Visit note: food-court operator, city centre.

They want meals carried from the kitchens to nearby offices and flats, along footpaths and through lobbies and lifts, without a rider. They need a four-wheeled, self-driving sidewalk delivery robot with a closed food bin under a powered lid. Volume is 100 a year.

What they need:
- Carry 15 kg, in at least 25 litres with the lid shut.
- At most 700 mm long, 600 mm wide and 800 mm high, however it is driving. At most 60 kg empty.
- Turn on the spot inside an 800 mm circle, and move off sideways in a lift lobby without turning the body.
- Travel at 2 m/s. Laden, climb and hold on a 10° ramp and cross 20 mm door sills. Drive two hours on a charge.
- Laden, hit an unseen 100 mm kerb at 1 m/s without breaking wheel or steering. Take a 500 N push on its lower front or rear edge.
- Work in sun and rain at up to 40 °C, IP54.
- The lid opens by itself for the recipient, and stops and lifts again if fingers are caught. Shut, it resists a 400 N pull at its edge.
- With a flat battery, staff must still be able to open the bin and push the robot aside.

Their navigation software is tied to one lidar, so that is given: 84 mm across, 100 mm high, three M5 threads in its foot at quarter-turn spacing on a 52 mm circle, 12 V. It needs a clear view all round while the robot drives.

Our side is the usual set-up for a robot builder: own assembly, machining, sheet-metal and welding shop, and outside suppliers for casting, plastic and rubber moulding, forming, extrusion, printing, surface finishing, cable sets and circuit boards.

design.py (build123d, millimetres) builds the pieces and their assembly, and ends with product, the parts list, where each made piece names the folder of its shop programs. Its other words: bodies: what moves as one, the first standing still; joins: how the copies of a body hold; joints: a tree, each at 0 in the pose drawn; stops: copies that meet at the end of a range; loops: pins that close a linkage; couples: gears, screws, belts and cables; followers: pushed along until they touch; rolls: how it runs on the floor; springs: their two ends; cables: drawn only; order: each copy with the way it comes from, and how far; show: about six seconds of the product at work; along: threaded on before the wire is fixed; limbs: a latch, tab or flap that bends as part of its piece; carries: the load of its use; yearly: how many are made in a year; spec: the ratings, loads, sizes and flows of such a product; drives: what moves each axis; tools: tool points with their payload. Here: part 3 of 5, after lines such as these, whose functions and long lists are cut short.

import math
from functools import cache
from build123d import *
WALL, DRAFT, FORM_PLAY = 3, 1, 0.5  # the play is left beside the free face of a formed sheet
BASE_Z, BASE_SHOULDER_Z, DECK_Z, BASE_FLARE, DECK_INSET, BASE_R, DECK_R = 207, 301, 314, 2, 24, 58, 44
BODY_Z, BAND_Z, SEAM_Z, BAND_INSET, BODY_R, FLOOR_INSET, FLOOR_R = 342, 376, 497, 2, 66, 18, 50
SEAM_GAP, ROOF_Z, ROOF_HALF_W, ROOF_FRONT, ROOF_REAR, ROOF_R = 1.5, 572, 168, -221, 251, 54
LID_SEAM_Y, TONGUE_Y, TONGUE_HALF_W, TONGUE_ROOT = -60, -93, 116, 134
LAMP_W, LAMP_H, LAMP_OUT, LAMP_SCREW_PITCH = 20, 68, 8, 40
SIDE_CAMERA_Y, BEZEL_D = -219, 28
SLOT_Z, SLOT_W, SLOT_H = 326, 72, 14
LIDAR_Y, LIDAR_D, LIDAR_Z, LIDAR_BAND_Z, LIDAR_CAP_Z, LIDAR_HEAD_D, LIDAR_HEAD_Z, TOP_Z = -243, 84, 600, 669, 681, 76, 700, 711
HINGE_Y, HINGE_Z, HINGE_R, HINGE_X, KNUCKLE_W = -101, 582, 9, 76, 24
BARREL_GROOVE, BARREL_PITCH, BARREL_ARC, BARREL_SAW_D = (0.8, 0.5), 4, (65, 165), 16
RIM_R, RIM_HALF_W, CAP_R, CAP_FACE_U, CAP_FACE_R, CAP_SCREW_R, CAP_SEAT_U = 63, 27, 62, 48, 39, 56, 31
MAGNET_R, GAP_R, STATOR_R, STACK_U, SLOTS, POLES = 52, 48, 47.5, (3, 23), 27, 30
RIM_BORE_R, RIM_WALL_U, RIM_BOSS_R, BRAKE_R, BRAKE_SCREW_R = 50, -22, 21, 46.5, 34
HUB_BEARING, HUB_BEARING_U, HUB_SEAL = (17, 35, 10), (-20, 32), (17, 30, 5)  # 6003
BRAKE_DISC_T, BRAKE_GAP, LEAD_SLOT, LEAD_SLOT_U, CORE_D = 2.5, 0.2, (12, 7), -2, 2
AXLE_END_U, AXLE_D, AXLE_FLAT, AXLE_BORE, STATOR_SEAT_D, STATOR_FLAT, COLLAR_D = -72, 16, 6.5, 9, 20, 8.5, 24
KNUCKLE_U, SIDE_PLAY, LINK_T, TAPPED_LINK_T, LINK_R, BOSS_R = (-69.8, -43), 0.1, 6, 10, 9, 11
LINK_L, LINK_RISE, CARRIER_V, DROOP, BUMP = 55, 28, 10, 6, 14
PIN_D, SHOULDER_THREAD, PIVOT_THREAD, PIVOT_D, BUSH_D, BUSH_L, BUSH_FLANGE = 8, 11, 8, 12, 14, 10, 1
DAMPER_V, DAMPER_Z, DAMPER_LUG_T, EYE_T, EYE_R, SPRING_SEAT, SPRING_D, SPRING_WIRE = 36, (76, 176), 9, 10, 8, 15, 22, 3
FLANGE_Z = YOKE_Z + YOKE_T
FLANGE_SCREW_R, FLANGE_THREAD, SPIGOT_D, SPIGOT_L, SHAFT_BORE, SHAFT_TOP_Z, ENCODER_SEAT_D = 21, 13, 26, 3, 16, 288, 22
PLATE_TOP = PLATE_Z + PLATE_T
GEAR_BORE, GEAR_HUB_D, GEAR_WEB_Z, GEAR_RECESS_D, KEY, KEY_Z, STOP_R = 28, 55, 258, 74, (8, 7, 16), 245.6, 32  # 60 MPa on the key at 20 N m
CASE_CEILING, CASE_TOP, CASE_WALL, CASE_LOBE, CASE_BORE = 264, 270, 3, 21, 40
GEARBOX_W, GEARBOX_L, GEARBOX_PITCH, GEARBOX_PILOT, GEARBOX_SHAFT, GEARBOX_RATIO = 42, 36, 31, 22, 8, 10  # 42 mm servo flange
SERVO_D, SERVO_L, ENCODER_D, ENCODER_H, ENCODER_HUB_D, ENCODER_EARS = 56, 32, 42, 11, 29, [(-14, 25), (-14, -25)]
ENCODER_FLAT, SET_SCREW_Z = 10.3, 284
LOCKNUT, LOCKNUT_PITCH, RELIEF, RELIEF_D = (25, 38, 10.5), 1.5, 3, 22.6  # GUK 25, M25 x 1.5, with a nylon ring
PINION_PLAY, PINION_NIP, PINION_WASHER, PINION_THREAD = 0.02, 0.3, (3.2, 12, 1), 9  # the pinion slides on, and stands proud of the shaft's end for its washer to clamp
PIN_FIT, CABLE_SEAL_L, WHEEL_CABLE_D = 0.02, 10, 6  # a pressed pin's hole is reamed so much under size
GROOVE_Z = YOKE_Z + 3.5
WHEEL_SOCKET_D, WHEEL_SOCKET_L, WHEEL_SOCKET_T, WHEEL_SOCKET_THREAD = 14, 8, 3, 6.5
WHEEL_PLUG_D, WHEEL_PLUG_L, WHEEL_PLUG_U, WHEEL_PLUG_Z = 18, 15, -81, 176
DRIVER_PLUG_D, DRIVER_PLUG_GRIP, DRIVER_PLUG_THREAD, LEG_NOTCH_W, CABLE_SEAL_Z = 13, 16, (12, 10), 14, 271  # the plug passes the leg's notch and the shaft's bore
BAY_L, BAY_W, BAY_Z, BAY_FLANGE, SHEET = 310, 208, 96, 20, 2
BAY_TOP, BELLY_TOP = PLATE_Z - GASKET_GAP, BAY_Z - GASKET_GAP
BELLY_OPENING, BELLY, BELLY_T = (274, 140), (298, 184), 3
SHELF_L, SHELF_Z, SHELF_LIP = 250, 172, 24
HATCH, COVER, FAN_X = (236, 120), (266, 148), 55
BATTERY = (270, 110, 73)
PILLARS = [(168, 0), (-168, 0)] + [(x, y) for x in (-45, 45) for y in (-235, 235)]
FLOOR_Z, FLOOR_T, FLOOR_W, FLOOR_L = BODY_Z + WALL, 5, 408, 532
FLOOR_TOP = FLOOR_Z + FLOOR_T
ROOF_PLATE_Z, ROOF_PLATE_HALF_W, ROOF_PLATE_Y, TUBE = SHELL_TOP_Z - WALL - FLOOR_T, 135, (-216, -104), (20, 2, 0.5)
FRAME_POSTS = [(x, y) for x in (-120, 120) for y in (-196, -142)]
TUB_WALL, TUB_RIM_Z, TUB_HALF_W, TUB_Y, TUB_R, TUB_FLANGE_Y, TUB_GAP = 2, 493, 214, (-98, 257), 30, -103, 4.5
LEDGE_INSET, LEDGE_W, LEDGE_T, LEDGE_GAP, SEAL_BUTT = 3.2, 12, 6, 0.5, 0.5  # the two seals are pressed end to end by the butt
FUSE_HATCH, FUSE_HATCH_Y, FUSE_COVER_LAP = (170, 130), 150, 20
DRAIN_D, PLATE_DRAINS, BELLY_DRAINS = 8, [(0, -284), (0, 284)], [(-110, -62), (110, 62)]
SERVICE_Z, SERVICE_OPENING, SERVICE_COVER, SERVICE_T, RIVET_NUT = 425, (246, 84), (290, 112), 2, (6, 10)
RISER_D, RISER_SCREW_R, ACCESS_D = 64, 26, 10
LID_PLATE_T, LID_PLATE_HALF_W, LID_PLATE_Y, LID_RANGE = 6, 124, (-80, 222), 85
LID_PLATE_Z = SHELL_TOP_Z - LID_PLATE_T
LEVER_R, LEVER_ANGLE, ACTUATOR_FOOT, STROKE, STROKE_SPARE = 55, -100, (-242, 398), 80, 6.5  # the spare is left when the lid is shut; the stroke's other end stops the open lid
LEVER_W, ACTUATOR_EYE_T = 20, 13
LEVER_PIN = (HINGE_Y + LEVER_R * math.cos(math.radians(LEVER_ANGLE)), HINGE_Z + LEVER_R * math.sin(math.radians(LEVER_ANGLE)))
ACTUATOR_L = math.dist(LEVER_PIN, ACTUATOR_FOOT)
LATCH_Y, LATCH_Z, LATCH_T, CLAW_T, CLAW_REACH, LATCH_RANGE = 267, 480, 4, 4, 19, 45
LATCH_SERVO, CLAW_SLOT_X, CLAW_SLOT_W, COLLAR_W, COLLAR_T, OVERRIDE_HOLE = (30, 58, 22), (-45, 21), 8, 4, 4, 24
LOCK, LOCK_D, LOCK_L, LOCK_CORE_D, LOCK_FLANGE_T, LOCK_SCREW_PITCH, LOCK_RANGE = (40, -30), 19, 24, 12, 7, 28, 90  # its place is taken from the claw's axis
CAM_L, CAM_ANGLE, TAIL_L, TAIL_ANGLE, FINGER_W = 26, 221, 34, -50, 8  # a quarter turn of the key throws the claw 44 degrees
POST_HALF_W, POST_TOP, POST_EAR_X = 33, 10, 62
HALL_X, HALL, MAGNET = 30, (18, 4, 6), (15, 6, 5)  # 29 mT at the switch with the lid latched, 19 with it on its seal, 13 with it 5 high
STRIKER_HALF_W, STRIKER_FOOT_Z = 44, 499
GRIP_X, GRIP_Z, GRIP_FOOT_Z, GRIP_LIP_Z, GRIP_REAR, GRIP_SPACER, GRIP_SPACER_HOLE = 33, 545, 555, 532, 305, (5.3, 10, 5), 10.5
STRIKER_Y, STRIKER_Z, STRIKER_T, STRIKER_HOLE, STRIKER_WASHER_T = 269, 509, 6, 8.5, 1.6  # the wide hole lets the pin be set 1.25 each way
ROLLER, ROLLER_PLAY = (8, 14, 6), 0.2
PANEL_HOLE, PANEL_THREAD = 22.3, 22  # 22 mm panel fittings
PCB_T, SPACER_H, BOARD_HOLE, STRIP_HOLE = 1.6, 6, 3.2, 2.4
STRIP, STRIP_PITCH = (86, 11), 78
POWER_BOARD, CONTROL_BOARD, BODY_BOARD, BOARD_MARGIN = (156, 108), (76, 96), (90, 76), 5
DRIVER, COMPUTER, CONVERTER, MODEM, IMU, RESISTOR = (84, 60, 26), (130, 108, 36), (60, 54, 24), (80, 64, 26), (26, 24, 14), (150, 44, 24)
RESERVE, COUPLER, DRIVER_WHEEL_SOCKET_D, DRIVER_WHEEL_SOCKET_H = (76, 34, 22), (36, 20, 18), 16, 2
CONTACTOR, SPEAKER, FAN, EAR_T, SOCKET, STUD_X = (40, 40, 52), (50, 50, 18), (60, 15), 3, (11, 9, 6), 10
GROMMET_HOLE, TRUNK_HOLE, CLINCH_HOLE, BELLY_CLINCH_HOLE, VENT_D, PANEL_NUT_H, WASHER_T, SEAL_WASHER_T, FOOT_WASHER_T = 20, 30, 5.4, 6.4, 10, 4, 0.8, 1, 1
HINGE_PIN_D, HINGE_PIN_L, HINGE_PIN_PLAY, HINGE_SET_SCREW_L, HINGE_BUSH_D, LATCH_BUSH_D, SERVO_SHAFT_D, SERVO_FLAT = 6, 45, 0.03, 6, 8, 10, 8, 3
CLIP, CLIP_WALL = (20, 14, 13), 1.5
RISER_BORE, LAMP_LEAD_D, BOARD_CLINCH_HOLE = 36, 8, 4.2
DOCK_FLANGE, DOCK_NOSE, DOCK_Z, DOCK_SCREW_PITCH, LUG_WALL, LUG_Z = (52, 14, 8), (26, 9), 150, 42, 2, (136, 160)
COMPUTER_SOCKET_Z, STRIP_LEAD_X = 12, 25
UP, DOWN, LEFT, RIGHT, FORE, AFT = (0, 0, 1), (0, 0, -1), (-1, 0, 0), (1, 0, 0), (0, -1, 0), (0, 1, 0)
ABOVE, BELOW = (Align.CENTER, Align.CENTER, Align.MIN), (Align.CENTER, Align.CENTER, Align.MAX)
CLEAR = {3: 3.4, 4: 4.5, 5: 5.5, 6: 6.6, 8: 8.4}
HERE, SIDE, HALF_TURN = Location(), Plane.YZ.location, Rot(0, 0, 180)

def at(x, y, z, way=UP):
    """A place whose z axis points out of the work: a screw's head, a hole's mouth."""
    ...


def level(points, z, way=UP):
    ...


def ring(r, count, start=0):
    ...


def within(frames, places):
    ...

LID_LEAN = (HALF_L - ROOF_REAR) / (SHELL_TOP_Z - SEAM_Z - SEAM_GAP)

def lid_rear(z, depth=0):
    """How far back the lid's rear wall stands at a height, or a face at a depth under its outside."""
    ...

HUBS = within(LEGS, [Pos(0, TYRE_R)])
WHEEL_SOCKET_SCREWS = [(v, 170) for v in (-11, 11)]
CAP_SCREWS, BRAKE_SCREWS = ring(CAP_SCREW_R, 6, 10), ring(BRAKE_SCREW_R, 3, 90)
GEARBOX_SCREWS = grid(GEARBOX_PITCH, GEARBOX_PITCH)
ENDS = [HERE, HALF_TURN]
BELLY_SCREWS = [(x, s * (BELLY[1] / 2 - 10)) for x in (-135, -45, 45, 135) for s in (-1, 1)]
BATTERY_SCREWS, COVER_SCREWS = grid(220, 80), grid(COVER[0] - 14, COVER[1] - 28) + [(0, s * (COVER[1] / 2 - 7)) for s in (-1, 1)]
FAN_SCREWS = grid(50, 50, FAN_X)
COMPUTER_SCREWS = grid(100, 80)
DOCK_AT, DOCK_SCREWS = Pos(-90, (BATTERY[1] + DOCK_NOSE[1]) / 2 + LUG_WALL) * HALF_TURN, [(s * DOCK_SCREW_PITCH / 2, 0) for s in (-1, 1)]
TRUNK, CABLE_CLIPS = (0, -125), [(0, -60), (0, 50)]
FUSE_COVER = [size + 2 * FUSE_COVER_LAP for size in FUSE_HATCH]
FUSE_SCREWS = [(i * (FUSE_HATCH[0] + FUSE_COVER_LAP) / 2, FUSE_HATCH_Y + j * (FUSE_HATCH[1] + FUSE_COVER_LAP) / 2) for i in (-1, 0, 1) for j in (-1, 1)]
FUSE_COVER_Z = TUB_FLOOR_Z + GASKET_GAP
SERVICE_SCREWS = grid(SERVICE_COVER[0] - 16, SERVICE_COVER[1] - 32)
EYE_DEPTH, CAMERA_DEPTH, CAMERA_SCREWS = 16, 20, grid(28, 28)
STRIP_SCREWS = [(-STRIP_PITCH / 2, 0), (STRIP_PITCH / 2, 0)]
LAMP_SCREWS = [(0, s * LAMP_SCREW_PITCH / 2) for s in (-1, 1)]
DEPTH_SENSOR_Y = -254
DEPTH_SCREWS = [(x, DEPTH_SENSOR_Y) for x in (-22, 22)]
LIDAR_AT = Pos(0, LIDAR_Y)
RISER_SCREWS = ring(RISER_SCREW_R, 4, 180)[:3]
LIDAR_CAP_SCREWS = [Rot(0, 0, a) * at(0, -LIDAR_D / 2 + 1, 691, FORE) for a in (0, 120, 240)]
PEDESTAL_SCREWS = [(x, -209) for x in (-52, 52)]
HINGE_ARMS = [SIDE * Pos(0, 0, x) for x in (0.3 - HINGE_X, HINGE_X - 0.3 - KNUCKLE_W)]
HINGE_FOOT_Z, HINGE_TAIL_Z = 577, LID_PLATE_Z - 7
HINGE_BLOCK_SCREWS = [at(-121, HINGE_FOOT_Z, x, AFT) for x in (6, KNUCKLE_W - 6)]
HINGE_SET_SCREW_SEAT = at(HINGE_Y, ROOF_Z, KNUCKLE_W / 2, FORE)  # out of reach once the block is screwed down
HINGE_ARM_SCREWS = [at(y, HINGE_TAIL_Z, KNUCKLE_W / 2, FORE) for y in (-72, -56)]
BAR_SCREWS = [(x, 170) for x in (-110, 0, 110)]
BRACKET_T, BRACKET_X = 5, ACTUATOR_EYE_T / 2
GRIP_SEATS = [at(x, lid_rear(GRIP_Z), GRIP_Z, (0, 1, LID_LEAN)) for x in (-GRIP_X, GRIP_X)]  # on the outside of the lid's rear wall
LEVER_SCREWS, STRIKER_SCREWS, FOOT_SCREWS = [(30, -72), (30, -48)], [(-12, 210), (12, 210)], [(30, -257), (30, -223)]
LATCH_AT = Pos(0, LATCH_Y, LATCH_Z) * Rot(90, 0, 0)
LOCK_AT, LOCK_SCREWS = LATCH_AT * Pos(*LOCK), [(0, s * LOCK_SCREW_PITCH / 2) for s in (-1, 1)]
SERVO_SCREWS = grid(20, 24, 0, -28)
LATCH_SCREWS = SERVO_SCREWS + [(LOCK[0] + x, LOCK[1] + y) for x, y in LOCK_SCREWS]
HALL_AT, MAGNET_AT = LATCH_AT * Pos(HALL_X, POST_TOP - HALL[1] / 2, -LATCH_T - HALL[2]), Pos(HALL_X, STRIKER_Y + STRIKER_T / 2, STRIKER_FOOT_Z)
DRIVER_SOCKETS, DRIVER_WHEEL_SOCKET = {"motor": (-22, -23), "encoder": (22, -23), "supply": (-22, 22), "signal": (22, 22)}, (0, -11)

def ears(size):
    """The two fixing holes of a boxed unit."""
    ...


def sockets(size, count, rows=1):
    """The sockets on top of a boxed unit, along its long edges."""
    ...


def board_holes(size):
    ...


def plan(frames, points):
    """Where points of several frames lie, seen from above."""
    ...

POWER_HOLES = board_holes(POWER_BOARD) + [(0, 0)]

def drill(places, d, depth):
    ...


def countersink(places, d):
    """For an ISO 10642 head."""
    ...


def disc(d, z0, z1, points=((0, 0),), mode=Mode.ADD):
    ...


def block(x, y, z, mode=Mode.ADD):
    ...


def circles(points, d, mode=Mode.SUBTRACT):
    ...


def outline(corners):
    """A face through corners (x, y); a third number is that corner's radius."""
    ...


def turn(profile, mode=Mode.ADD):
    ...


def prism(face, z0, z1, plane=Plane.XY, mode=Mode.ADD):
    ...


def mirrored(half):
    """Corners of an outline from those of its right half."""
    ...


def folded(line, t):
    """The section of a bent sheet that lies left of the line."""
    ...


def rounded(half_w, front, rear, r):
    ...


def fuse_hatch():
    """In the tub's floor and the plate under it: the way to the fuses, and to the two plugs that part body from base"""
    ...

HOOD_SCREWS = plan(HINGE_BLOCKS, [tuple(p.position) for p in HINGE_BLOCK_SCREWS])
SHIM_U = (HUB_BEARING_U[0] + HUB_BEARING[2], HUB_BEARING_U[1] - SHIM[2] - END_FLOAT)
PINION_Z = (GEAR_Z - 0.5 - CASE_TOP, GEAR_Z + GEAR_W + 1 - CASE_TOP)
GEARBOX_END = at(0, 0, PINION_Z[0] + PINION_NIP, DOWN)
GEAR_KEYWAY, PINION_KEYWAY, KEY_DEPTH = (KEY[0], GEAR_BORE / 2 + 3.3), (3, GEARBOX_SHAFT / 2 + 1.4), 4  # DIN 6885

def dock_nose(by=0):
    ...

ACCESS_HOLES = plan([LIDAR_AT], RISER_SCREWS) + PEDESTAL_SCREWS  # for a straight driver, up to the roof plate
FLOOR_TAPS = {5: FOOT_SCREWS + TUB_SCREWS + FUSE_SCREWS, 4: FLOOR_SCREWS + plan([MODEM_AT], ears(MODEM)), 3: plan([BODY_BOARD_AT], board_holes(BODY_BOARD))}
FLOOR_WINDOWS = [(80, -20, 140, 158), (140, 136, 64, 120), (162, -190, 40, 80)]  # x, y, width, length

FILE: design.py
@cache
def make_floor_plate():
    with BuildPart() as part:
        with BuildSketch(Plane.XY.offset(FLOOR_Z)):
            add(outline(mirrored([(FLOOR_W / 2, -FLOOR_L / 2, 44), (FLOOR_W / 2, FLOOR_L / 2, 44), (44, FLOOR_L / 2, 4), (44, LATCH_Y + 10, 4)])))
            add(fuse_hatch(), mode=Mode.SUBTRACT)
            for x, y, wide, long in FLOOR_WINDOWS:
                with Locations((-x, y), (x, y)):
                    RectangleRounded(wide, long, 12, mode=Mode.SUBTRACT)
            circles([TRUNK], TRUNK_HOLE)
            circles(FRAME_POSTS, VENT_D)
            circles(ACCESS_HOLES, ACCESS_D)
            circles(PILLARS, CLEAR[6])
            for d, points in FLOOR_TAPS.items():
                circles(points, d)
        extrude(amount=FLOOR_T)
        countersink(level(PILLARS, FLOOR_TOP), 6)
    return part.part


@cache
def make_service_cover():
    with BuildPart() as part:
        with BuildSketch():
            RectangleRounded(*SERVICE_COVER, 10)
            circles(SERVICE_SCREWS, CLEAR[4])
        extrude(amount=SERVICE_T)
    return part.part


@cache
def make_fuse_cover():
    with BuildPart() as part:
        with BuildSketch(Plane.XY.offset(FUSE_COVER_Z)):
            with Locations((0, FUSE_HATCH_Y)):
                RectangleRounded(*FUSE_COVER, 6)
            circles(FUSE_SCREWS, CLEAR[5])
        extrude(amount=SHEET)
    return part.part


@cache
def make_frame_post():
    size, wall, corner = TUBE
    with BuildPart() as part:
        with BuildSketch(Plane.XY.offset(FLOOR_TOP)):
            RectangleRounded(size, size, corner)
            Rectangle(size - 2 * wall, size - 2 * wall, mode=Mode.SUBTRACT)
        extrude(amount=ROOF_PLATE_Z - FLOOR_TOP)
    return part.part


@cache
def make_roof_plate():
    front, rear = ROOF_PLATE_Y
    with BuildPart() as part:
        with BuildSketch(Plane.XY.offset(ROOF_PLATE_Z)):
            add(outline(mirrored([(RISER_D / 2 + 1, LIDAR_Y - RISER_D / 2 - 1, RISER_D / 2), (RISER_D / 2 + 1, front, 6), (ROOF_PLATE_HALF_W, front, 12), (ROOF_PLATE_HALF_W, rear, 4)])))
            with Locations((0, -156)):
                RectangleRounded(170, 56, 12, mode=Mode.SUBTRACT)
            circles([(0, LIDAR_Y)], GROMMET_HOLE)
            circles(plan([LIDAR_AT], RISER_SCREWS), CLEAR[5])
            circles(PEDESTAL_SCREWS, CLEAR[4])
            circles(HOOD_SCREWS, 4)
        extrude(amount=FLOOR_T)
    return part.part


@cache
def make_latch_post():
    """Its ear carries the lock, and hides cam and claw from the key's hole."""
    foot, ear = FLOOR_TOP - LATCH_Z, LOCK[1] - LOCK_SCREW_PITCH
    with BuildPart() as part:
        with BuildSketch():
            add(outline([(-POST_HALF_W, foot), (POST_HALF_W, foot), (POST_HALF_W, ear - 20, 10), (POST_EAR_X, ear, 10), (POST_EAR_X, POST_TOP, 4), (-POST_HALF_W, POST_TOP, 4)]))
            circles([(0, 0)], LATCH_BUSH_D)
            circles([LOCK], LOCK_CORE_D + 0.5)
            circles(LATCH_SCREWS, CLEAR[3])
            circles([(0, -80)], 30)
        extrude(amount=-LATCH_T)
        countersink(level(LATCH_SCREWS, 0), 3)
    return part.part


RISER_PROFILE = [(RISER_BORE / 2, ROOF_PLATE_Z + FLOOR_T, 0.5), (RISER_D / 2, ROOF_PLATE_Z + FLOOR_T, 0.5), (RISER_D / 2, LIDAR_Z, 0.5), (RISER_BORE / 2, LIDAR_Z, 0.5)]


@cache
def make_lidar_riser():
    with BuildPart() as part:
        turn(RISER_PROFILE)
        drill(level(RISER_SCREWS, LIDAR_Z), CLEAR[5], LIDAR_Z - ROOF_PLATE_Z)
    return part.part


BARREL_GROOVE_X = [k * BARREL_PITCH for k in range(1, KNUCKLE_W // BARREL_PITCH)]
BARREL_SAW_R = HINGE_R - BARREL_GROOVE[1] + BARREL_SAW_D / 2


def groove_barrel():
    """The fine rings over the top of a hinge's barrel."""
    with BuildSketch() as sweep:
        with Locations((HINGE_Y, HINGE_Z)):
            SlotArc(Edge.make_circle(BARREL_SAW_R, start_angle=BARREL_ARC[0], end_angle=BARREL_ARC[1]), BARREL_SAW_D)
    for x in BARREL_GROOVE_X:
        prism(sweep.face(), x - BARREL_GROOVE[0] / 2, x + BARREL_GROOVE[0] / 2, mode=Mode.SUBTRACT)


@cache
def make_hinge_block():
    with BuildPart() as part:
        with BuildSketch() as sketch:
            add(outline([(HINGE_Y - 27, ROOF_Z), (HINGE_Y + 3, ROOF_Z), (HINGE_Y + 7, HINGE_FOOT_Z), (HINGE_Y - 27, HINGE_FOOT_Z, 2)]))
            circles([(HINGE_Y, HINGE_Z)], 2 * HINGE_R, Mode.ADD)
            fillet(sketch.vertices().sort_by_distance((HINGE_Y - HINGE_R, HINGE_FOOT_Z, 0))[0], 3.2)
            circles([(HINGE_Y, HINGE_Z)], HINGE_PIN_D)
        extrude(amount=KNUCKLE_W)
        groove_barrel()
        drill(HINGE_BLOCK_SCREWS, CLEAR[4], HINGE_FOOT_Z - ROOF_Z)
        countersink(HINGE_BLOCK_SCREWS, 4)
        drill([HINGE_SET_SCREW_SEAT], 3, HINGE_Z - ROOF_Z)
    return part.part


@cache
def make_hinge_arm():
    front, back, crown = TONGUE_Y + SEAM_GAP / 2, TONGUE_Y + 9, (HINGE_Y + ring(HINGE_R, 1, 55)[0][0], HINGE_Z + ring(HINGE_R, 1, 55)[0][1])
    with BuildPart() as part:
        with BuildSketch():
            add(outline([(HINGE_Y, HINGE_Z), (HINGE_Y, ROOF_Z + 1), (front, ROOF_Z + 1, 3.2), (front, HINGE_TAIL_Z, 6), (-48, HINGE_TAIL_Z, 2), (-48, LID_PLATE_Z), (back, LID_PLATE_Z, 3.2), (back, HINGE_Z - 1, 8), crown]))
            circles([(HINGE_Y, HINGE_Z)], 2 * HINGE_R, Mode.ADD)
            circles([(HINGE_Y, HINGE_Z)], HINGE_BUSH_D)
        extrude(amount=KNUCKLE_W)
        groove_barrel()
        drill(HINGE_ARM_SCREWS, CLEAR[4], LID_PLATE_Z - HINGE_TAIL_Z)
    return part.part


LID_PLATE_TAPS = plan(HINGE_ARMS, [tuple(p.position) for p in HINGE_ARM_SCREWS]) + LEVER_SCREWS + STRIKER_SCREWS


@cache
def make_lid_plate():
    with BuildPart() as part:
        with BuildSketch(Plane.XY.offset(LID_PLATE_Z)):
            add(outline(mirrored([(TONGUE_HALF_W - 14, LID_PLATE_Y[0], 10), (LID_PLATE_HALF_W, LID_SEAM_Y + 14, 12), (LID_PLATE_HALF_W, LID_PLATE_Y[1], 12)])))
            with Locations((-61, 61), (61, 61)):
                RectangleRounded(100, 196, 14, mode=Mode.SUBTRACT)
            with Locations((-72, 196), (72, 196)):
                RectangleRounded(80, 30, 8, mode=Mode.SUBTRACT)
            circles(LID_PLATE_TAPS + BAR_SCREWS, 4)
        extrude(amount=LID_PLATE_T)
    return part.part

@cache
def make_lid_lever():
    """Pinned without play to the self-locking actuator, it holds the lid both ways wherever it stands."""
    top, front, rear = LID_PLATE_Z, LID_PLATE_Y[0], LEVER_SCREWS[1][1] + 9
    out = (Vector(LEVER_PIN) - Vector(HINGE_Y, HINGE_Z)).normalized() * LEVER_W / 2
    with BuildSketch() as side:
        circles([LEVER_PIN], LEVER_W, Mode.ADD)
        add(outline([tuple(Vector(LEVER_PIN) + out)[:2], (rear - 16, top - 42, 30), (rear, top - 16, 10), (rear, top + 1), (front, top + 1), (front, top - 17, 4), tuple(Vector(LEVER_PIN) - out)[:2]]))
    with BuildPart() as part:
        prism(folded([(LEVER_SCREWS[0][0] + 9, top), (BRACKET_X, top), (BRACKET_X, LEVER_PIN[1] - LEVER_W)], BRACKET_T), 0, 200, Plane.XZ)
        prism(side.face(), 0, 50, Plane.YZ, Mode.INTERSECT)
        drill(level(LEVER_SCREWS, top), CLEAR[4], BRACKET_T)
        drill([at(BRACKET_X, *LEVER_PIN, LEFT)], PIN_D, BRACKET_T)
    return part.part


@cache
def make_actuator_bracket():
    y, z = ACTUATOR_FOOT
    with BuildPart() as part:
        prism(folded([(BRACKET_X, z + 12), (BRACKET_X, FLOOR_TOP), (FOOT_SCREWS[0][0] + 8, FLOOR_TOP)], BRACKET_T), 200, 280, Plane.XZ)
        prism(outline([(y - 22, FLOOR_TOP), (y + 28, FLOOR_TOP), (y + 28, FLOOR_TOP + 16, 5), (y + 10, z + 11, 9), (y - 10, z + 11, 9), (y - 22, FLOOR_TOP + 16, 5)]), 0, 50, Plane.YZ, Mode.INTERSECT)
        drill(level(FOOT_SCREWS, FLOOR_TOP + BRACKET_T), CLEAR[5], BRACKET_T)
        drill(level(ACCESS_HOLES[2:3], FLOOR_TOP + BRACKET_T), ACCESS_D, BRACKET_T)
        drill([at(BRACKET_X, y, z, LEFT)], PIN_D, BRACKET_T)
    return part.part


@cache
def make_striker():
    """Its slope runs parallel to the lid's rear wall, and takes the grip's screws."""
    y, deep = STRIKER_Y + STRIKER_T, GRIP_SPACER[2]
    knee = GRIP_Z + (lid_rear(GRIP_Z, deep) - y) / LID_LEAN
    with BuildPart() as part:
        prism(folded([(y, STRIKER_FOOT_Z), (y, knee), (lid_rear(LID_PLATE_Z, deep), LID_PLATE_Z), (STRIKER_SCREWS[0][1] - 14, LID_PLATE_Z)], STRIKER_T), -STRIKER_HALF_W, STRIKER_HALF_W, Plane.YZ)
        with Locations(MAGNET_AT):
            Box(MAGNET[0] + 0.4, STRIKER_T, MAGNET[2], align=ABOVE, mode=Mode.SUBTRACT)
        drill(level(STRIKER_SCREWS, LID_PLATE_Z), CLEAR[4], STRIKER_T)
        drill([at(0, y, STRIKER_Z, AFT)], STRIKER_HOLE, STRIKER_T)
        drill(within(GRIP_SEATS, [Pos(0, 0, 1 - deep)]), CLEAR[5], STRIKER_T + 2)
    return part.part


@cache
def make_lid_grip():
    """Its foot lies on the lid's rear wall, its lip stands out for the fingers. It is screwed to the striker from inside."""
    with BuildPart() as part:
        prism(folded([(lid_rear(GRIP_FOOT_Z), GRIP_FOOT_Z), (lid_rear(GRIP_LIP_Z), GRIP_LIP_Z), (GRIP_REAR, GRIP_LIP_Z)], BRACKET_T), -STRIKER_HALF_W, STRIKER_HALF_W, Plane.YZ)
        for axis in (Axis.Z, Axis((0, 0, 0), (0, 1, LID_LEAN))):
            fillet(part.edges().filter_by(axis), 8)
        drill(within(GRIP_SEATS, [Pos(0, 0, BRACKET_T + 1)]), 5, BRACKET_T + 2)
    return part.part


def flatted_hole():
    """For the spindle of the servo or of the lock."""
    with BuildSketch() as hole:
        Circle(SERVO_SHAFT_D / 2 + 0.125)
        with Locations((0, SERVO_FLAT + 1.125)):
            Rectangle(SERVO_SHAFT_D, 2, mode=Mode.SUBTRACT)
    return hole.face()


@cache
def make_latch_claw():
    """Its straight jaw is a cam: it takes a roller that stands 5 high, and draws it down to dead centre. Against 124 N of seal that asks 1.3 N m. The lock's cam lifts its tail."""
    pin, jaw = STRIKER_Z - LATCH_Z, ROLLER[1] / 2 + 0.1
    with BuildPart() as part:
        with BuildSketch():
            add(outline([(9, -9, 8), (9, 7, 6), (-jaw - 2, pin - 11, 3), (-jaw - 2, pin + jaw, 3), (CLAW_REACH, pin + jaw, 1), (CLAW_REACH, pin + jaw + 3, 1), (0, pin + 15, 6), (-19, pin + 15, 8), (-19, 5, 12), (-9, -9, 8)]))
            with Locations(ring(TAIL_L / 2, 1, TAIL_ANGLE)[0]):
                SlotCenterToCenter(TAIL_L, FINGER_W, rotation=TAIL_ANGLE)
            add(flatted_hole(), mode=Mode.SUBTRACT)
        extrude(amount=CLAW_T)
    return part.part


@cache
def make_lock_cam():
    """With the key out it stands clear of the claw's tail."""
    lean = math.degrees(math.acos((SERVO_SHAFT_D - FINGER_W / 2) / CAM_L))
    tip = ring(CAM_L, 1, CAM_ANGLE)[0]
    flanks = [(ring(SERVO_SHAFT_D, 1, CAM_ANGLE + s * lean)[0], tuple(Vector(tip) + Vector(ring(FINGER_W / 2, 1, CAM_ANGLE + s * lean)[0]))[:2]) for s in (-1, 1)]
    with BuildPart() as part:
        with BuildSketch():
            Circle(SERVO_SHAFT_D)
            circles([tip], FINGER_W, Mode.ADD)
            add(outline([*flanks[0], *reversed(flanks[1])]))
            add(flatted_hole(), mode=Mode.SUBTRACT)
        extrude(amount=CLAW_T)
    return part.part


# ---------------------------------------------------------------- boards
def bare_board(size, holes, d):
    with BuildPart() as part:
        with BuildSketch():
            RectangleRounded(*size, 2)
            circles(holes, d)
        extrude(amount=PCB_T)
    return part.part


@cache
def make_led_strip():
    return bare_board(STRIP, STRIP_SCREWS, STRIP_HOLE)


@cache
def make_power_board():
    return bare_board(POWER_BOARD, POWER_HOLES, BOARD_HOLE)


@cache
def make_control_board():
    return bare_board(CONTROL_BOARD, board_holes(CONTROL_BOARD), BOARD_HOLE)


@cache
def make_body_board():
    return bare_board(BODY_BOARD, board_holes(BODY_BOARD), BOARD_HOLE)


# ---------------------------------------------------------------- standard parts
def socket(d, top, depth):
    with BuildSketch(Plane.XY.offset(top)) as key:
        RegularPolygon(d / 2, 6, major_radius=False)
    extrude(key.sketch, -depth, mode=Mode.SUBTRACT)


def shank(d, length):
    return [(0, -length), (d / 2, -length, 0.1 * d), (d / 2, 0)]


@cache
def make_cap_screw(d, length):  # ISO 4762
    head = {3: 5.5, 4: 7, 5: 8.5, 6: 10}[d]
    with BuildPart() as part:
        turn(shank(d, length) + [(head / 2, 0), (head / 2, d, 0.08 * d), (0, d)])
        socket(0.8 * d, d, 0.55 * d)
    return part.part


@cache
def make_button_screw(d, length):  # ISO 7380
    head, high = {3: 5.7, 4: 7.6, 5: 9.5, 6: 10.5, 8: 14}[d], 0.55 * d
    with BuildPart() as part:
        turn(shank(d, length) + [(head / 2, 0), (head / 2, 0.15 * high), (0.45 * head, 0.4 * high), (0.4 * d, high), (0, high)])
        socket(0.6 * d, high, 0.35 * d)
    return part.part


@cache
def make_countersunk_screw(d, length):  # ISO 10642
    with BuildPart() as part:
        turn(shank(d, length)[:2] + [(d / 2, -0.62 * d), (1.12 * d, 0), (0, 0)])
        socket(0.63 * d, 0, 0.4 * d)
    return part.part


@cache
def make_set_screw(d, length):  # ISO 4026
    with BuildPart() as part:
        turn(shank(d, length) + [(0, 0)])
        socket(d / 2, 0, d / 2)
    return part.part


@cache
def make_tapping_screw(d, length):
    with BuildPart() as part:
        turn([(0, -length), (0.1 * d, -length), (d / 2, 0.8 * d - length), (d / 2, 0), (0.95 * d, 0), (0.95 * d, 0.48 * d), (0.64 * d, 0.83 * d), (0, 0.83 * d)])
        for x, y in ((0.5 * d, 0.1 * d), (0.1 * d, 0.5 * d)):
            block((-x, x), (-y, y), (0.4 * d, d), Mode.SUBTRACT)
    return part.part


@cache
def make_shoulder_screw(length):  # ISO 7379, 8 with an M6 end
    with BuildPart() as part:
        turn([(0, -length - SHOULDER_THREAD), (3, -length - SHOULDER_THREAD, 0.6), (3, -length), (PIN_D / 2 - 0.015, -length, 0.2), (PIN_D / 2 - 0.015, 0), (6.5, 0), (6.5, 5.5, 0.5), (0, 5.5)])
        socket(4, 5.5, 3)
    return part.part


@cache
def make_dowel(d, length):  # ISO 2338 m6
    with BuildPart() as part:
        turn([(0, 0), (d / 2 + 0.006, 0, 0.1 * d), (d / 2 + 0.006, length, 0.1 * d), (0, length)])
    return part.part


@cache
def make_sleeve(bore, d, length):
    with BuildPart() as part:
        disc(d, 0, length)
        if bore:
            disc(bore, 0, length, mode=Mode.SUBTRACT)
    return part.part


@cache
def make_flanged_bush(bore, d, length, flange):
    """The flange stands on z = 0, the sleeve points to -z."""
    with BuildPart() as part:
        turn([(bore / 2 + 0.015, flange), (d / 2 + 2.5, flange), (d / 2 + 2.5, 0), (d / 2 + 0.015, 0), (d / 2 + 0.015, flange - length, 0.3), (bore / 2 + 0.015, flange - length)])
    return part.part


@cache
def make_race(bearing, outer):
    bore, d, wide = bearing
    r, far = round(bore + 0.32 * (d - bore), 1) / 2 + 0.1 * outer, d / 2 if outer else bore / 2
    with BuildPart() as part:
        turn([(far, 0), (r, 0), (r, wide / 2 - 2), (r - 1, wide / 2 - 1), (r - 1, wide / 2 + 1), (r, wide / 2 + 2), (r, wide), (far, wide)])
    return part.part


@cache
def make_lip_seal(bore, d, wide):
    with BuildPart() as part:
        turn([(d / 2 + 0.02, 0), (d / 2 + 0.02, wide), (d / 2 - 1.5, wide), (d / 2 - 1.5, 1.5), (bore / 2 + 2, 1.5), (bore / 2 + 2, wide - 1), (bore / 2, wide - 1.5), (bore / 2 + 0.8, 0)])
    return part.part


@cache
def make_key():  # DIN 6885 A
    with BuildPart() as part:
        with BuildSketch():
            SlotOverall(KEY[2], KEY[0])
        extrude(amount=KEY[1])
    return part.part


@cache
def make_locknut():
    bore, d, high = LOCKNUT
    with BuildPart() as part:
        turn([(bore / 2, 0), (d / 2, 0, 0.5), (d / 2, high - 3), (d / 2 - 2.5, high - 3), (d / 2 - 2.5, high, 1), (bore / 2, high)])
        with PolarLocations(d / 2, 4):
            Box(4, 4, 3 * high, mode=Mode.SUBTRACT)
    return part.part


@cache
def make_clinch_nut(d, hole, across, high):
    with BuildPart() as part:
        turn([(d / 2, -0.9), (hole / 2, -0.9), (hole / 2, 0), (across / 2, 0), (across / 2, high), (d / 2, high)])
    return part.part


@cache
def make_nylon_nut():  # ISO 7040, M6
    with BuildPart() as part:
        with BuildSketch():
            RegularPolygon(5, 6, major_radius=False)
        extrude(amount=5.2)
        turn([(0, 5.2), (4.7, 5.2), (4, 7), (0, 7)])
        disc(6, 0, 7, mode=Mode.SUBTRACT)
    return part.part


@cache
def make_panel_nut():
    with BuildPart() as part:
        with BuildSketch():
            RegularPolygon(13, 8, major_radius=False, rotation=22.5)
            circles([(0, 0)], PANEL_THREAD)
        extrude(amount=PANEL_NUT_H)
    return part.part


@cache
def make_grommet(hole, t):
    r = hole / 2
    with BuildPart() as part:
        turn([(r - 2, -1.5), (r + 2, -1.5), (r + 2, 0), (r, 0), (r, t), (r + 2, t), (r + 2, t + 1.5), (r - 2, t + 1.5)])
    return part.part


@cache
def make_cable_clip():
    """Open at one side, so that leads go in with their plugs on."""
    wide, long, high = CLIP
    with BuildPart() as part:
        Box(*CLIP, align=ABOVE)
        block((CLIP_WALL - wide / 2, wide / 2 - CLIP_WALL), (-long, long), (CLIP_WALL, high - CLIP_WALL), Mode.SUBTRACT)
        block((0, wide), (-long, long), (CLIP_WALL, CLIP_WALL + 3), Mode.SUBTRACT)
    return part.part


@cache
def make_blanking_plug():
    r = OVERRIDE_HOLE / 2
    with BuildPart() as part:
        turn([(0, 1.5), (r + 2, 1.5, 0.8), (r + 2, 0), (r + 0.1, 0), (r + 0.1, -WALL), (r + 0.8, -WALL), (r - 0.5, -WALL - 1.5), (r - 1.5, -WALL - 1.5), (r - 1.5, 0), (0, 0)])
    return part.part


@cache
def make_drain_valve():
    """Pressed in from below; its duckbill lets water out and none in."""
    r = DRAIN_D / 2
    with BuildPart() as part:
        turn([(r - 1.5, -BELLY_T), (r + 0.2, -BELLY_T, 0.5), (r + 0.2, 0), (r + 2, 0), (r + 2, 1.5), (r - 0.5, 1.5), (1, 6), (0, 6), (0, 5), (r - 1.5, 1)])
    return part.part


CLEVIS_GRIP = ACTUATOR_EYE_T + BRACKET_T + 0.2


@cache
def make_clevis_pin():
    r = PIN_D / 2 - 0.02
    with BuildPart() as part:
        turn([(0, 3), (7, 3, 0.8), (7, 0), (r, 0), (r, -CLEVIS_GRIP), (3, -CLEVIS_GRIP), (3, -CLEVIS_GRIP - 0.75), (r, -CLEVIS_GRIP - 0.75), (r, -CLEVIS_GRIP - 3, 0.6), (0, -CLEVIS_GRIP - 3)])
    return part.part


@cache
def make_hinge_pin():  # ISO 2341 A
    r = (HINGE_PIN_D - HINGE_PIN_PLAY) / 2
    with BuildPart() as part:
        turn([(0, 2), (5, 2, 0.8), (5, 0), (r, 0), (r, -HINGE_PIN_L, 0.8), (0, -HINGE_PIN_L)])
    return part.part


@cache
def make_e_clip():  # DIN 6799, 6
    with BuildPart() as part:
        disc(12, 0, 0.7)
        disc(6, 0, 0.7, mode=Mode.SUBTRACT)
        block((0, 7), (-2.6, 2.6), (0, 0.7), Mode.SUBTRACT)
    return part.part


# ---------------------------------------------------------------- bought drives
def flatted_bore(z0, z1):
    with BuildSketch() as bore:
        Circle(STATOR_SEAT_D / 2)
        split(bisect_by=Plane.YZ.offset(-STATOR_FLAT - 0.1))
    prism(bore.face(), z0, z1, mode=Mode.SUBTRACT)


@cache
def make_hub_stator():
    low, high = STACK_U
    with BuildPart() as part:
        turn([(0, low), (16, low), (16, low + 8), (28, low + 8), (28, low), (STATOR_R, low), (STATOR_R, high), (28, high), (28, high - 8), (16, high - 8), (16, high), (0, high)])
        with Locations((0, 0, (low + high) / 2)):
            with PolarLocations(STATOR_R - 1, SLOTS, 180 / SLOTS):
                Box(4, 2, high - low, mode=Mode.SUBTRACT)
            with PolarLocations(39, SLOTS):
                Box(11, 6.6, high - low + 8)
        disc(8, low, high, ring(22, 6), Mode.SUBTRACT)
        flatted_bore(low, high)
    return part.part


@cache
def make_magnet_ring():
    low, high = STACK_U[0] - 1, STACK_U[1] + 1
    with BuildPart() as part:
        turn([(GAP_R, low), (MAGNET_R - 0.02, low), (MAGNET_R - 0.02, high), (GAP_R, high)])
        with Locations((0, 0, (low + high) / 2)):
            with PolarLocations(GAP_R, POLES):
                Box(4, 1, high - low, mode=Mode.SUBTRACT)
    return part.part


@cache
def make_brake_body():
    face, web = RIM_WALL_U + BRAKE_DISC_T + BRAKE_GAP, HUB_BEARING_U[0] + HUB_BEARING[2] + 1
    with BuildPart() as part:
        turn([(0, web), (RIM_BOSS_R + 1, web), (RIM_BOSS_R + 1, face), (BRAKE_R, face), (BRAKE_R, -STACK_U[0] - 1), (14, -STACK_U[0] - 1), (14, -STACK_U[0]), (0, -STACK_U[0])])
        flatted_bore(web, 0)
    return part.part


@cache
def make_brake_disc():
    with BuildPart() as part:
        disc(2 * BRAKE_R, RIM_WALL_U, RIM_WALL_U + BRAKE_DISC_T)
        disc(2 * RIM_BOSS_R + 0.2, RIM_WALL_U, 0, mode=Mode.SUBTRACT)
        drill(level(BRAKE_SCREWS, RIM_WALL_U + BRAKE_DISC_T), CLEAR[3], BRAKE_DISC_T)
        countersink(level(BRAKE_SCREWS, RIM_WALL_U + BRAKE_DISC_T), 3)
    return part.part


@cache
def make_wheel_encoder():
    z = STACK_U[1]
    with BuildPart() as part:
        disc(52, z, z + PCB_T)
        disc(STATOR_SEAT_D + 0.4, z, z + PCB_T, mode=Mode.SUBTRACT)
        block((-25, -19), (-4, 4), (z + PCB_T, z + 5.2))
    return part.part


def eye(z):
    with Locations(Pos(0, 0, z) * Rot(0, 90, 0)):
        Cylinder(EYE_R, EYE_T - 0.2)
        Cylinder(PIN_D / 2 + 0.015, EYE_T, mode=Mode.SUBTRACT)


PISTON_Z, PISTON_H, BARREL_Z = DAMPER_Z[0] + 48, 5, DAMPER_Z[0] + 39


@cache
def make_damper_body():
    top, seat = DAMPER_Z[1], DAMPER_Z[1] - SPRING_SEAT
    with BuildPart() as part:
        turn([(0, top - 6), (4, top - 6), (4, seat + 3), (SPRING_D / 2 + 0.5, seat + 3), (SPRING_D / 2 + 0.5, seat), (7, seat), (7, BARREL_Z), (2.55, BARREL_Z), (2.55, PISTON_Z - DROOP), (5.05, PISTON_Z - DROOP),
              (5.05, PISTON_Z + PISTON_H + BUMP), (0, PISTON_Z + PISTON_H + BUMP)])
        eye(top)
    return part.part


@cache
def make_damper_rod():
    foot, seat = DAMPER_Z[0], DAMPER_Z[0] + SPRING_SEAT
    with BuildPart() as part:
        turn([(0, foot + 6), (4, foot + 6), (4, seat - 3), (SPRING_D / 2 + 0.5, seat - 3), (SPRING_D / 2 + 0.5, seat), (7, seat), (6, BARREL_Z - BUMP), (2.5, BARREL_Z - BUMP), (2.5, PISTON_Z), (5, PISTON_Z),
              (5, PISTON_Z + PISTON_H), (0, PISTON_Z + PISTON_H)])
        eye(foot)
    return part.part


SPRING_L = DAMPER_Z[1] - DAMPER_Z[0] - 2 * SPRING_SEAT  # 78 free, ten coils: 12 N/mm, and 96 N as fitted


@cache
def make_damper_spring():
    return make_sleeve(SPRING_D - 2 * SPRING_WIRE, SPRING_D, SPRING_L)


@cache
def make_steering_gearbox():
    with BuildPart() as part:
        with BuildSketch():
            RectangleRounded(GEARBOX_W, GEARBOX_W, 4)
        extrude(amount=10)
        disc(GEARBOX_W, 10, GEARBOX_L)
        disc(GEARBOX_PILOT - 0.04, -2, 0)
        disc(GEARBOX_SHAFT + 4.1, -2, 12, mode=Mode.SUBTRACT)
        disc(34, 12, GEARBOX_L, mode=Mode.SUBTRACT)
        drill(level(GEARBOX_SCREWS, 0, DOWN), 3, 8)
    return part.part


@cache
def make_gearbox_output():
    r, end = (GEARBOX_SHAFT - PINION_PLAY) / 2, GEARBOX_END.position.Z
    with BuildPart() as part:
        turn([(0, end), (r, end, 0.4), (r, PINION_Z[1]), (GEARBOX_SHAFT / 2 + 2, PINION_Z[1]), (GEARBOX_SHAFT / 2 + 2, 12.1), (16, 12.1), (16, 20), (0, 20)])
        block((0, PINION_KEYWAY[1] - 0.2), (-PINION_KEYWAY[0] / 2, PINION_KEYWAY[0] / 2), (PINION_Z[0] + 1, PINION_Z[1] - 1))
        disc(13, 20, 32, ring(9.5, 3))
        drill([GEARBOX_END], 3, PINION_THREAD)
    return part.part


@cache
def make_steering_motor():
    top = GEARBOX_L + SERVO_L
    with BuildPart() as part:
        turn([(2.55, GEARBOX_L), (SERVO_D / 2, GEARBOX_L, 1), (SERVO_D / 2, top, 2), (0, top), (0, top - 8), (16.3, top - 8), (16.3, GEARBOX_L + 5), (2.55, GEARBOX_L + 5)])
        block((-SERVO_D / 2 - 6, -24), (-8, 8), (top - 16, top - 4))
    return part.part


@cache
def make_steering_rotor():
    top = GEARBOX_L + SERVO_L
    with BuildPart() as part:
        turn([(0, 20.2), (2.5, 20.2), (2.5, GEARBOX_L + 5.1), (16, GEARBOX_L + 5.1), (16, top - 8.1), (0, top - 8.1)])
    return part.part


@cache
def make_steering_encoder():
    with BuildPart() as part:
        disc(ENCODER_D, 0, ENCODER_H)
        with BuildSketch():
            circles(ENCODER_EARS + [(0, 0)], 9, Mode.ADD)
            make_hull()
        extrude(amount=2)
        block((ENCODER_D / 2 - 2, ENCODER_D / 2 + 7), (-5, 5), (2, 9))
        disc(ENCODER_HUB_D + 0.1, 0, ENCODER_H, mode=Mode.SUBTRACT)
        disc(CLEAR[3], 0, 2, ENCODER_EARS, Mode.SUBTRACT)
    return part.part


SET_SCREW_SEAT = at(ENCODER_HUB_D / 2, 0, SET_SCREW_Z, RIGHT)


@cache
def make_encoder_hub():
    with BuildPart() as part:
        disc(ENCODER_HUB_D, CASE_TOP + 0.5, SHAFT_TOP_Z - 1)
        disc(ENCODER_SEAT_D + 0.03, CASE_TOP, SHAFT_TOP_Z, mode=Mode.SUBTRACT)
        drill([SET_SCREW_SEAT], 3, ENCODER_HUB_D / 2)
    return part.part


WHEEL_SOCKET_FACE = KNUCKLE_U[0] - WHEEL_SOCKET_T


@cache
def make_wheel_socket():
    """Moulded onto the cable whose other end, with the driver plug on it, is passed through leg and steering shaft."""
    (half, z), r = WHEEL_SOCKET_SCREWS[1], 4
    with BuildPart() as part:
        with BuildSketch(Plane.XY.offset(KNUCKLE_U[0])):
            add(rounded(half + r, z - r, FLANGE_Z, r))
            circles(WHEEL_SOCKET_SCREWS, CLEAR[3])
        extrude(amount=-WHEEL_SOCKET_T)
        disc(WHEEL_SOCKET_D, WHEEL_SOCKET_FACE - WHEEL_SOCKET_L, WHEEL_SOCKET_FACE, [(0, GROOVE_Z)])
    return part.part


@cache
def make_wheel_plug():
    """On the hub's lead, so that a wheel comes off with its plug."""
    with BuildPart() as part:
        disc(WHEEL_PLUG_D, WHEEL_SOCKET_FACE - WHEEL_PLUG_L, WHEEL_SOCKET_FACE, [(0, GROOVE_Z)])
        chamfer(part.edges().sort_by(Axis.Z)[0], 2)
        with Locations(at(0, GROOVE_Z, WHEEL_PLUG_U, FORE)):
            Cone(6, 4.5, GROOVE_Z - WHEEL_PLUG_Z, align=ABOVE)
        disc(WHEEL_SOCKET_D, WHEEL_SOCKET_FACE - WHEEL_SOCKET_L - 1, WHEEL_SOCKET_FACE, [(0, GROOVE_Z)], Mode.SUBTRACT)
    return part.part


DRIVER_PLUG_AT = Pos(*DRIVER_WHEEL_SOCKET, DRIVER[2] + DRIVER_WHEEL_SOCKET_H)


@cache
def make_driver_plug():
    (d, deep), r = DRIVER_PLUG_THREAD, DRIVER_PLUG_D / 2
    with BuildPart() as part:
        turn([(0, -deep), (d / 2, -deep, 0.6), (d / 2, 0), (r, 0), (r, DRIVER_PLUG_GRIP - 6), (WHEEL_CABLE_D / 2 + 1, DRIVER_PLUG_GRIP), (0, DRIVER_PLUG_GRIP)])
    return part.part


ACTUATOR_TUBE, ACTUATOR_CHEEK = ACTUATOR_L - 20 - STROKE_SPARE, ACTUATOR_EYE_T / 2 - 0.1


@cache
def make_lid_actuator():
    with BuildPart() as part:
        with BuildSketch(Plane.YZ.offset(16)):
            with Locations((-10, 0)):
                RectangleRounded(52, 32, 12)
        extrude(amount=26)
        with Locations(Rot(0, 90, 0)):
            disc(20, 42, ACTUATOR_TUBE)
            disc(27, 42, 100, [(0, -21)])
            disc(12.1, 60 - STROKE_SPARE, ACTUATOR_TUBE, mode=Mode.SUBTRACT)
        block((0, 17), (-EYE_R, EYE_R), (-ACTUATOR_CHEEK, ACTUATOR_CHEEK))
        disc(2 * EYE_R, -ACTUATOR_CHEEK, ACTUATOR_CHEEK)
        disc(PIN_D + 0.05, -ACTUATOR_CHEEK, ACTUATOR_CHEEK, mode=Mode.SUBTRACT)
    return part.part


@cache
def make_actuator_rod():
    with BuildPart() as part:
        with Locations(Rot(0, 90, 0)):
            disc(12, 60, ACTUATOR_L - 18)
        block((ACTUATOR_L - 19, ACTUATOR_L), (-3.5, 3.5), (-ACTUATOR_CHEEK, ACTUATOR_CHEEK))
        disc(2 * EYE_R - 2, -ACTUATOR_CHEEK, ACTUATOR_CHEEK, [(ACTUATOR_L, 0)])
        disc(PIN_D + 0.05, -ACTUATOR_CHEEK, ACTUATOR_CHEEK, [(ACTUATOR_L, 0)], Mode.SUBTRACT)
    return part.part


@cache
def make_latch_servo():
    wide, high, deep = LATCH_SERVO
    with BuildPart() as part:
        prism(rounded(wide / 2, 10 - high, 10, 3), -LATCH_T - deep, -LATCH_T)
        drill([Pos(0, 0, -LATCH_T)], SERVO_SHAFT_D + 0.1, deep - 2)
        drill(level(SERVO_SCREWS, -LATCH_T), 3, 8)
    return part.part


SPINDLE_END = Pos(0, 0, 1 + CLAW_T - 0.1)


def spindle(back):
    """A shaft whose flatted and tapped end takes the claw or the cam."""
    disc(SERVO_SHAFT_D, back, SPINDLE_END.position.Z)
    block((-5, 5), (SERVO_FLAT, 5), (1, 10), Mode.SUBTRACT)
    drill([SPINDLE_END], 3, 9)


@cache
def make_servo_output():
    with BuildPart() as part:
        spindle(2.1 - LATCH_T - LATCH_SERVO[2])
    return part.part


LOCK_FACE, LOCK_LUG_Z = -LATCH_T - LOCK_L, (-16, -12)


@cache
def make_key_lock():
    """A quarter of a groove in its bore stops the core both ways; the pins are left out"""
    with BuildPart() as groove:
        disc(LOCK_D - 3, *LOCK_LUG_Z)
        block((-1, LOCK_D), (-LOCK_D, 1), LOCK_LUG_Z, Mode.INTERSECT)
    with BuildPart() as part:
        disc(LOCK_D, LOCK_FACE, -LATCH_T)
        with BuildSketch(Plane.XY.offset(-LATCH_T)):
            SlotCenterToCenter(LOCK_SCREW_PITCH, 9, rotation=90)
            circles(LOCK_SCREWS, 3)
        extrude(amount=-LOCK_FLANGE_T)
        disc(LOCK_CORE_D + 0.1, LOCK_FACE, -LATCH_T, mode=Mode.SUBTRACT)
        add(groove.part, mode=Mode.SUBTRACT)
    return part.part


@cache
def make_lock_core():
    with BuildPart() as part:
        disc(LOCK_CORE_D, LOCK_FACE, 1)
        block((0, LOCK_D / 2 - 2), (-1, 1), (LOCK_LUG_Z[0] + 0.05, LOCK_LUG_Z[1] - 0.05))
        spindle(0)
        block((-1, 1), (-4, 4), (LOCK_FACE, LOCK_LUG_Z[0]), Mode.SUBTRACT)
    return part.part


# ---------------------------------------------------------------- bought sensors and electrics
@cache
def make_lidar():
    with BuildPart() as part:
        disc(LIDAR_D, LIDAR_Z, LIDAR_BAND_Z)
        drill(level(RISER_SCREWS, LIDAR_Z, DOWN), 5, 9)
        disc(14, LIDAR_Z - 8, LIDAR_Z)
    return part.part


@cache
def make_lidar_head():
    with BuildPart() as part:
        disc(LIDAR_D, LIDAR_BAND_Z, LIDAR_CAP_Z)
        disc(LIDAR_HEAD_D, LIDAR_CAP_Z, LIDAR_HEAD_Z)
        drill(LIDAR_CAP_SCREWS, 3, 10)
    return part.part


@cache
def make_front_camera():  # M12 x 0.5 lens
    with BuildPart() as part:
        block((-17, 17), (-17, 17), (-CAMERA_DEPTH - PCB_T, -CAMERA_DEPTH))
        disc(16, -CAMERA_DEPTH, -12)
        disc(14, -12, -WALL - 1)
        block((-6, 6), (-13, -7), (-CAMERA_DEPTH - 6, -CAMERA_DEPTH - PCB_T))
        disc(2.4, -CAMERA_DEPTH - PCB_T, 0, CAMERA_SCREWS, Mode.SUBTRACT)
    return part.part


@cache
def make_panel_fitting(depth, *face):
    """A 22 mm panel unit: its threaded body behind z = 0, and the corners of its face."""
    with BuildPart() as part:
        turn([(0, -depth), (PANEL_THREAD / 2 - 2, -depth), (PANEL_THREAD / 2 - 2, -11), (PANEL_THREAD / 2, -11), (PANEL_THREAD / 2, 0), (BEZEL_D / 2, 0), *face])
    return part.part


CAMERA_FACE = (17, (BEZEL_D / 2, 1, 0.5), (7, 1), (6, 0.3), (0, 0.8))
TAIL_LAMP_FACE = (16, (BEZEL_D / 2, 2), (11, 2), (8, 5), (0, 6))
STOP_FACE = (30, (BEZEL_D / 2, 5), (9, 5), (9, 10), (19, 10), (19, 15), (12, 19), (0, 20))
CHARGE_FACE = (20, (BEZEL_D / 2, 3), (11, 3), (11, 9, 1), (0, 9))
SWITCH_FACE = (30, (BEZEL_D / 2, 2, 1), (9, 2), (9, 1), (0, 1))
RELEASE_FACE = (30, (BEZEL_D / 2, 2, 1), (8, 2), (8, 5, 1), (0, 5))


@cache
def make_corner_lamp():
    with BuildPart() as part:
        with BuildSketch(Plane.XY.offset(-2)):
            RectangleRounded(LAMP_W, LAMP_H, LAMP_W / 2 - 1)
        extrude(amount=LAMP_OUT + 2)
        fillet(part.faces().sort_by(Axis.Z)[-1].edges(), 3)
        with Locations(Pos(0, 0, 1 - BODY_R) * Rot(90, 0, 0)):
            Cylinder(BODY_R - 1, 2 * LAMP_H, rotation=(0, 0, 0), mode=Mode.SUBTRACT)
        drill(level(LAMP_SCREWS, -1, DOWN), 3, 7.5)
    return part.part


@cache
def make_depth_sensor():
    with BuildPart() as part:
        block((-33, 33), (DEPTH_SENSOR_Y - 9, DEPTH_SENSOR_Y + 7), (DECK_Z + WALL, DECK_Z + WALL + 18))
        fillet(part.edges().filter_by(Axis.Y), 3)
        drill([at(x, DEPTH_SENSOR_Y - 9, SLOT_Z, FORE) for x in (-24, 0, 24)], 8, 1)
        drill(level(DEPTH_SCREWS, DECK_Z + WALL, DOWN), 3, 6)
    return part.part


def ear_plate(size):
    with BuildSketch() as sketch:
        RectangleRounded(size[0] + 20, min(size[1], 16), 3)
        circles(ears(size), CLEAR[4])
    extrude(sketch.sketch, EAR_T)


@cache
def make_boxed_unit(size, count=1, fins=0, rows=1):
    """An electric unit with two ears, and with cooling fins and keyed sockets or the grommets of its own leads on top."""
    long, wide, high = size
    with BuildPart() as part:
        ear_plate(size)
        Box(long, wide, high, align=ABOVE)
        if fins:
            with Locations((0, 16, high)):
                with GridLocations(long / (fins + 1), 0, fins, 1):
                    Box(long / (fins + 1) / 2, wide, 8, mode=Mode.SUBTRACT)
        with Locations(*level(sockets(size, count, rows), high)):
            Box(*SOCKET, align=ABOVE)
    return part.part


@cache
def make_servo_driver():
    """No two of its sockets take the same plug. The wheel's is round and screwed, and grips its cable."""
    long, wide, high = DRIVER
    with BuildPart() as part:
        ear_plate(DRIVER)
        Box(long, wide, high, align=ABOVE)
        with Locations((0, 7, high)):
            with GridLocations(long / 9, 0, 8, 1):
                Box(long / 18, 16, 8, mode=Mode.SUBTRACT)
        with Locations(*level(DRIVER_SOCKETS.values(), high)):
            Box(*SOCKET, align=ABOVE)
        disc(DRIVER_WHEEL_SOCKET_D, high, high + DRIVER_WHEEL_SOCKET_H, [DRIVER_WHEEL_SOCKET])
        drill([DRIVER_PLUG_AT], DRIVER_PLUG_THREAD[0], DRIVER_PLUG_THREAD[1] + 2)
    return part.part


@cache
def make_contactor():
    with BuildPart() as part:
        ear_plate(CONTACTOR)
        disc(CONTACTOR[0], 0, CONTACTOR[2])
        disc(6, CONTACTOR[2], CONTACTOR[2] + 8, [(-STUD_X, 0), (STUD_X, 0)])
        block((-4, 4), (-16, -10), (CONTACTOR[2], CONTACTOR[2] + 5))
    return part.part


@cache
def make_speaker():
    with BuildPart() as part:
        ear_plate(SPEAKER)
        turn([(0, 0), (SPEAKER[0] / 2, 0), (SPEAKER[0] / 2, 4), (13, 11), (13, SPEAKER[2]), (0, SPEAKER[2])])
        turn([(0, 0), (20, 0), (6, 7), (0, 5)], Mode.SUBTRACT)
    return part.part


@cache
def make_computer():
    long, wide, high = COMPUTER
    with BuildPart() as part:
        Box(long, wide, high, align=ABOVE)
        with Locations((0, 0, high)):
            with GridLocations(0, 9, 1, 11):
                Box(long, 5, 16, mode=Mode.SUBTRACT)
        with Locations((0, -wide / 2 - 2, COMPUTER_SOCKET_Z)):
            with GridLocations(20, 0, 4, 1):
                Box(14, 4, 11)
        drill(level(COMPUTER_SCREWS, 0, DOWN), 4, 9)
    return part.part

@cache
def make_battery():
    with BuildPart() as part:
        Box(*BATTERY, align=ABOVE)
        fillet(part.edges().filter_by(Axis.X), 5)
        prism(DOCK_AT * dock_nose(LUG_WALL + 0.1), *(z - BELLY_TOP for z in LUG_Z))
        prism(DOCK_AT * dock_nose(0.2), DOCK_Z - 1 - BELLY_TOP, LUG_Z[1] - BELLY_TOP, mode=Mode.SUBTRACT)
        drill(level(BATTERY_SCREWS, 0, DOWN), 5, 10)
    return part.part


@cache
def make_battery_dock():
    top = SHELF_Z + SHEET
    with BuildPart() as part:
        prism(dock_nose(), DOCK_Z, top)
        chamfer(part.faces().sort_by(Axis.Z)[0].edges(), 1.5)
        with Locations((0, 0, top)):
            Box(*DOCK_FLANGE, align=ABOVE)
        drill(level(DOCK_SCREWS, top, DOWN), 4, DOCK_FLANGE[2])
    return part.part


@cache
def make_fan():
    with BuildPart() as part:
        with BuildSketch(Plane.XY.offset(PLATE_TOP + SHEET)):
            with Locations((FAN_X, 0)):
                RectangleRounded(FAN[0], FAN[0], 4)
                Circle(28, mode=Mode.SUBTRACT)
                Circle(13)
                Rectangle(58, 3)
                Rectangle(3, 58)
            circles(FAN_SCREWS, CLEAR[4])
        extrude(amount=FAN[1])
    return part.part


@cache
def make_block(long, wide, high):
    with BuildPart() as part:
        Box(long, wide, high, align=ABOVE)
    return part.part


# ---------------------------------------------------------------- where each copy lies
LID_PINS = [SIDE * at(*p, BRACKET_X + BRACKET_T) for p in (ACTUATOR_FOOT, LEVER_PIN)]
CLAW_AT, CAM_AT, STRIKER_PIN_AT = LATCH_AT * Pos(0, 0, 1), LOCK_AT * Pos(0, 0, 1), at(0, STRIKER_Y, STRIKER_Z, FORE)
ROLLER_SEAT_L = ROLLER[2] + ROLLER_PLAY
LEVER_SEATS, STRIKER_SEATS = level(LEVER_SCREWS, LID_PLATE_Z - BRACKET_T, DOWN), level(STRIKER_SCREWS, LID_PLATE_Z - STRIKER_T, DOWN)
BATTERY_SEATS, BELLY_SEATS = (level(points, BELLY_TOP - BELLY_T, DOWN) for points in (BATTERY_SCREWS, BELLY_SCREWS))
ON_WASHER, ON_SEAL_WASHER = [Pos(0, 0, WASHER_T)], [Pos(0, 0, SEAL_WASHER_T)]
AT = {
    **dict.fromkeys(["Main plate", "Base shell", "Waist band", "Body shell", "Hood", "Roof panel", "Lid shell", "Lid top", "Rear bar", "Pedestal", "Cargo tub", "Lid seal", "Hood seal", "Lever flap", "Splash seal", "Bay", "Shelf", "Bay cover",
                     "Waist seal", "Seam tape", "Bay gasket", "Belly gasket", "Belly cover", "Fan", "Floor plate", "Roof plate", "Lid plate", "Lid lever", "Actuator bracket", "Striker", "Depth sensor",
                     "Right bulkhead", "Left bulkhead", "Latch collar", "Safety edge", "Fuse cover", "Fuse gasket"], [HERE]),
    "Seal ledge": [Pos(0, 0, TUB_RIM_Z - LEDGE_T), Pos(0, 0, TUB_RIM_Z) * Rot(0, 180, 0)],
    **dict.fromkeys(["Side skirt", "Skirt bracket", "Chin"], ENDS),
    "Bay end": within(ENDS, [SIDE * Pos(0, 0, BAY_L / 2)]),
    **dict.fromkeys(["Tyre", "Wheel rim", "Wheel cap", "Axle", "Hub stator", "Magnet ring", "Brake body", "Brake disc", "Wheel encoder"], HUBS),
    **dict.fromkeys(["Hub inner race", "Hub outer race"], within(HUBS, [Pos(0, 0, u) for u in HUB_BEARING_U])),
    "Hub seal": within(HUBS, [Pos(0, 0, -RIM_HALF_W)]),
    "Hub shim": within(HUBS, [Pos(0, 0, u) for u in SHIM_U]),
    "Axle cable seal": within(HUBS, [Pos(0, 0, AXLE_END_U + 1)]),
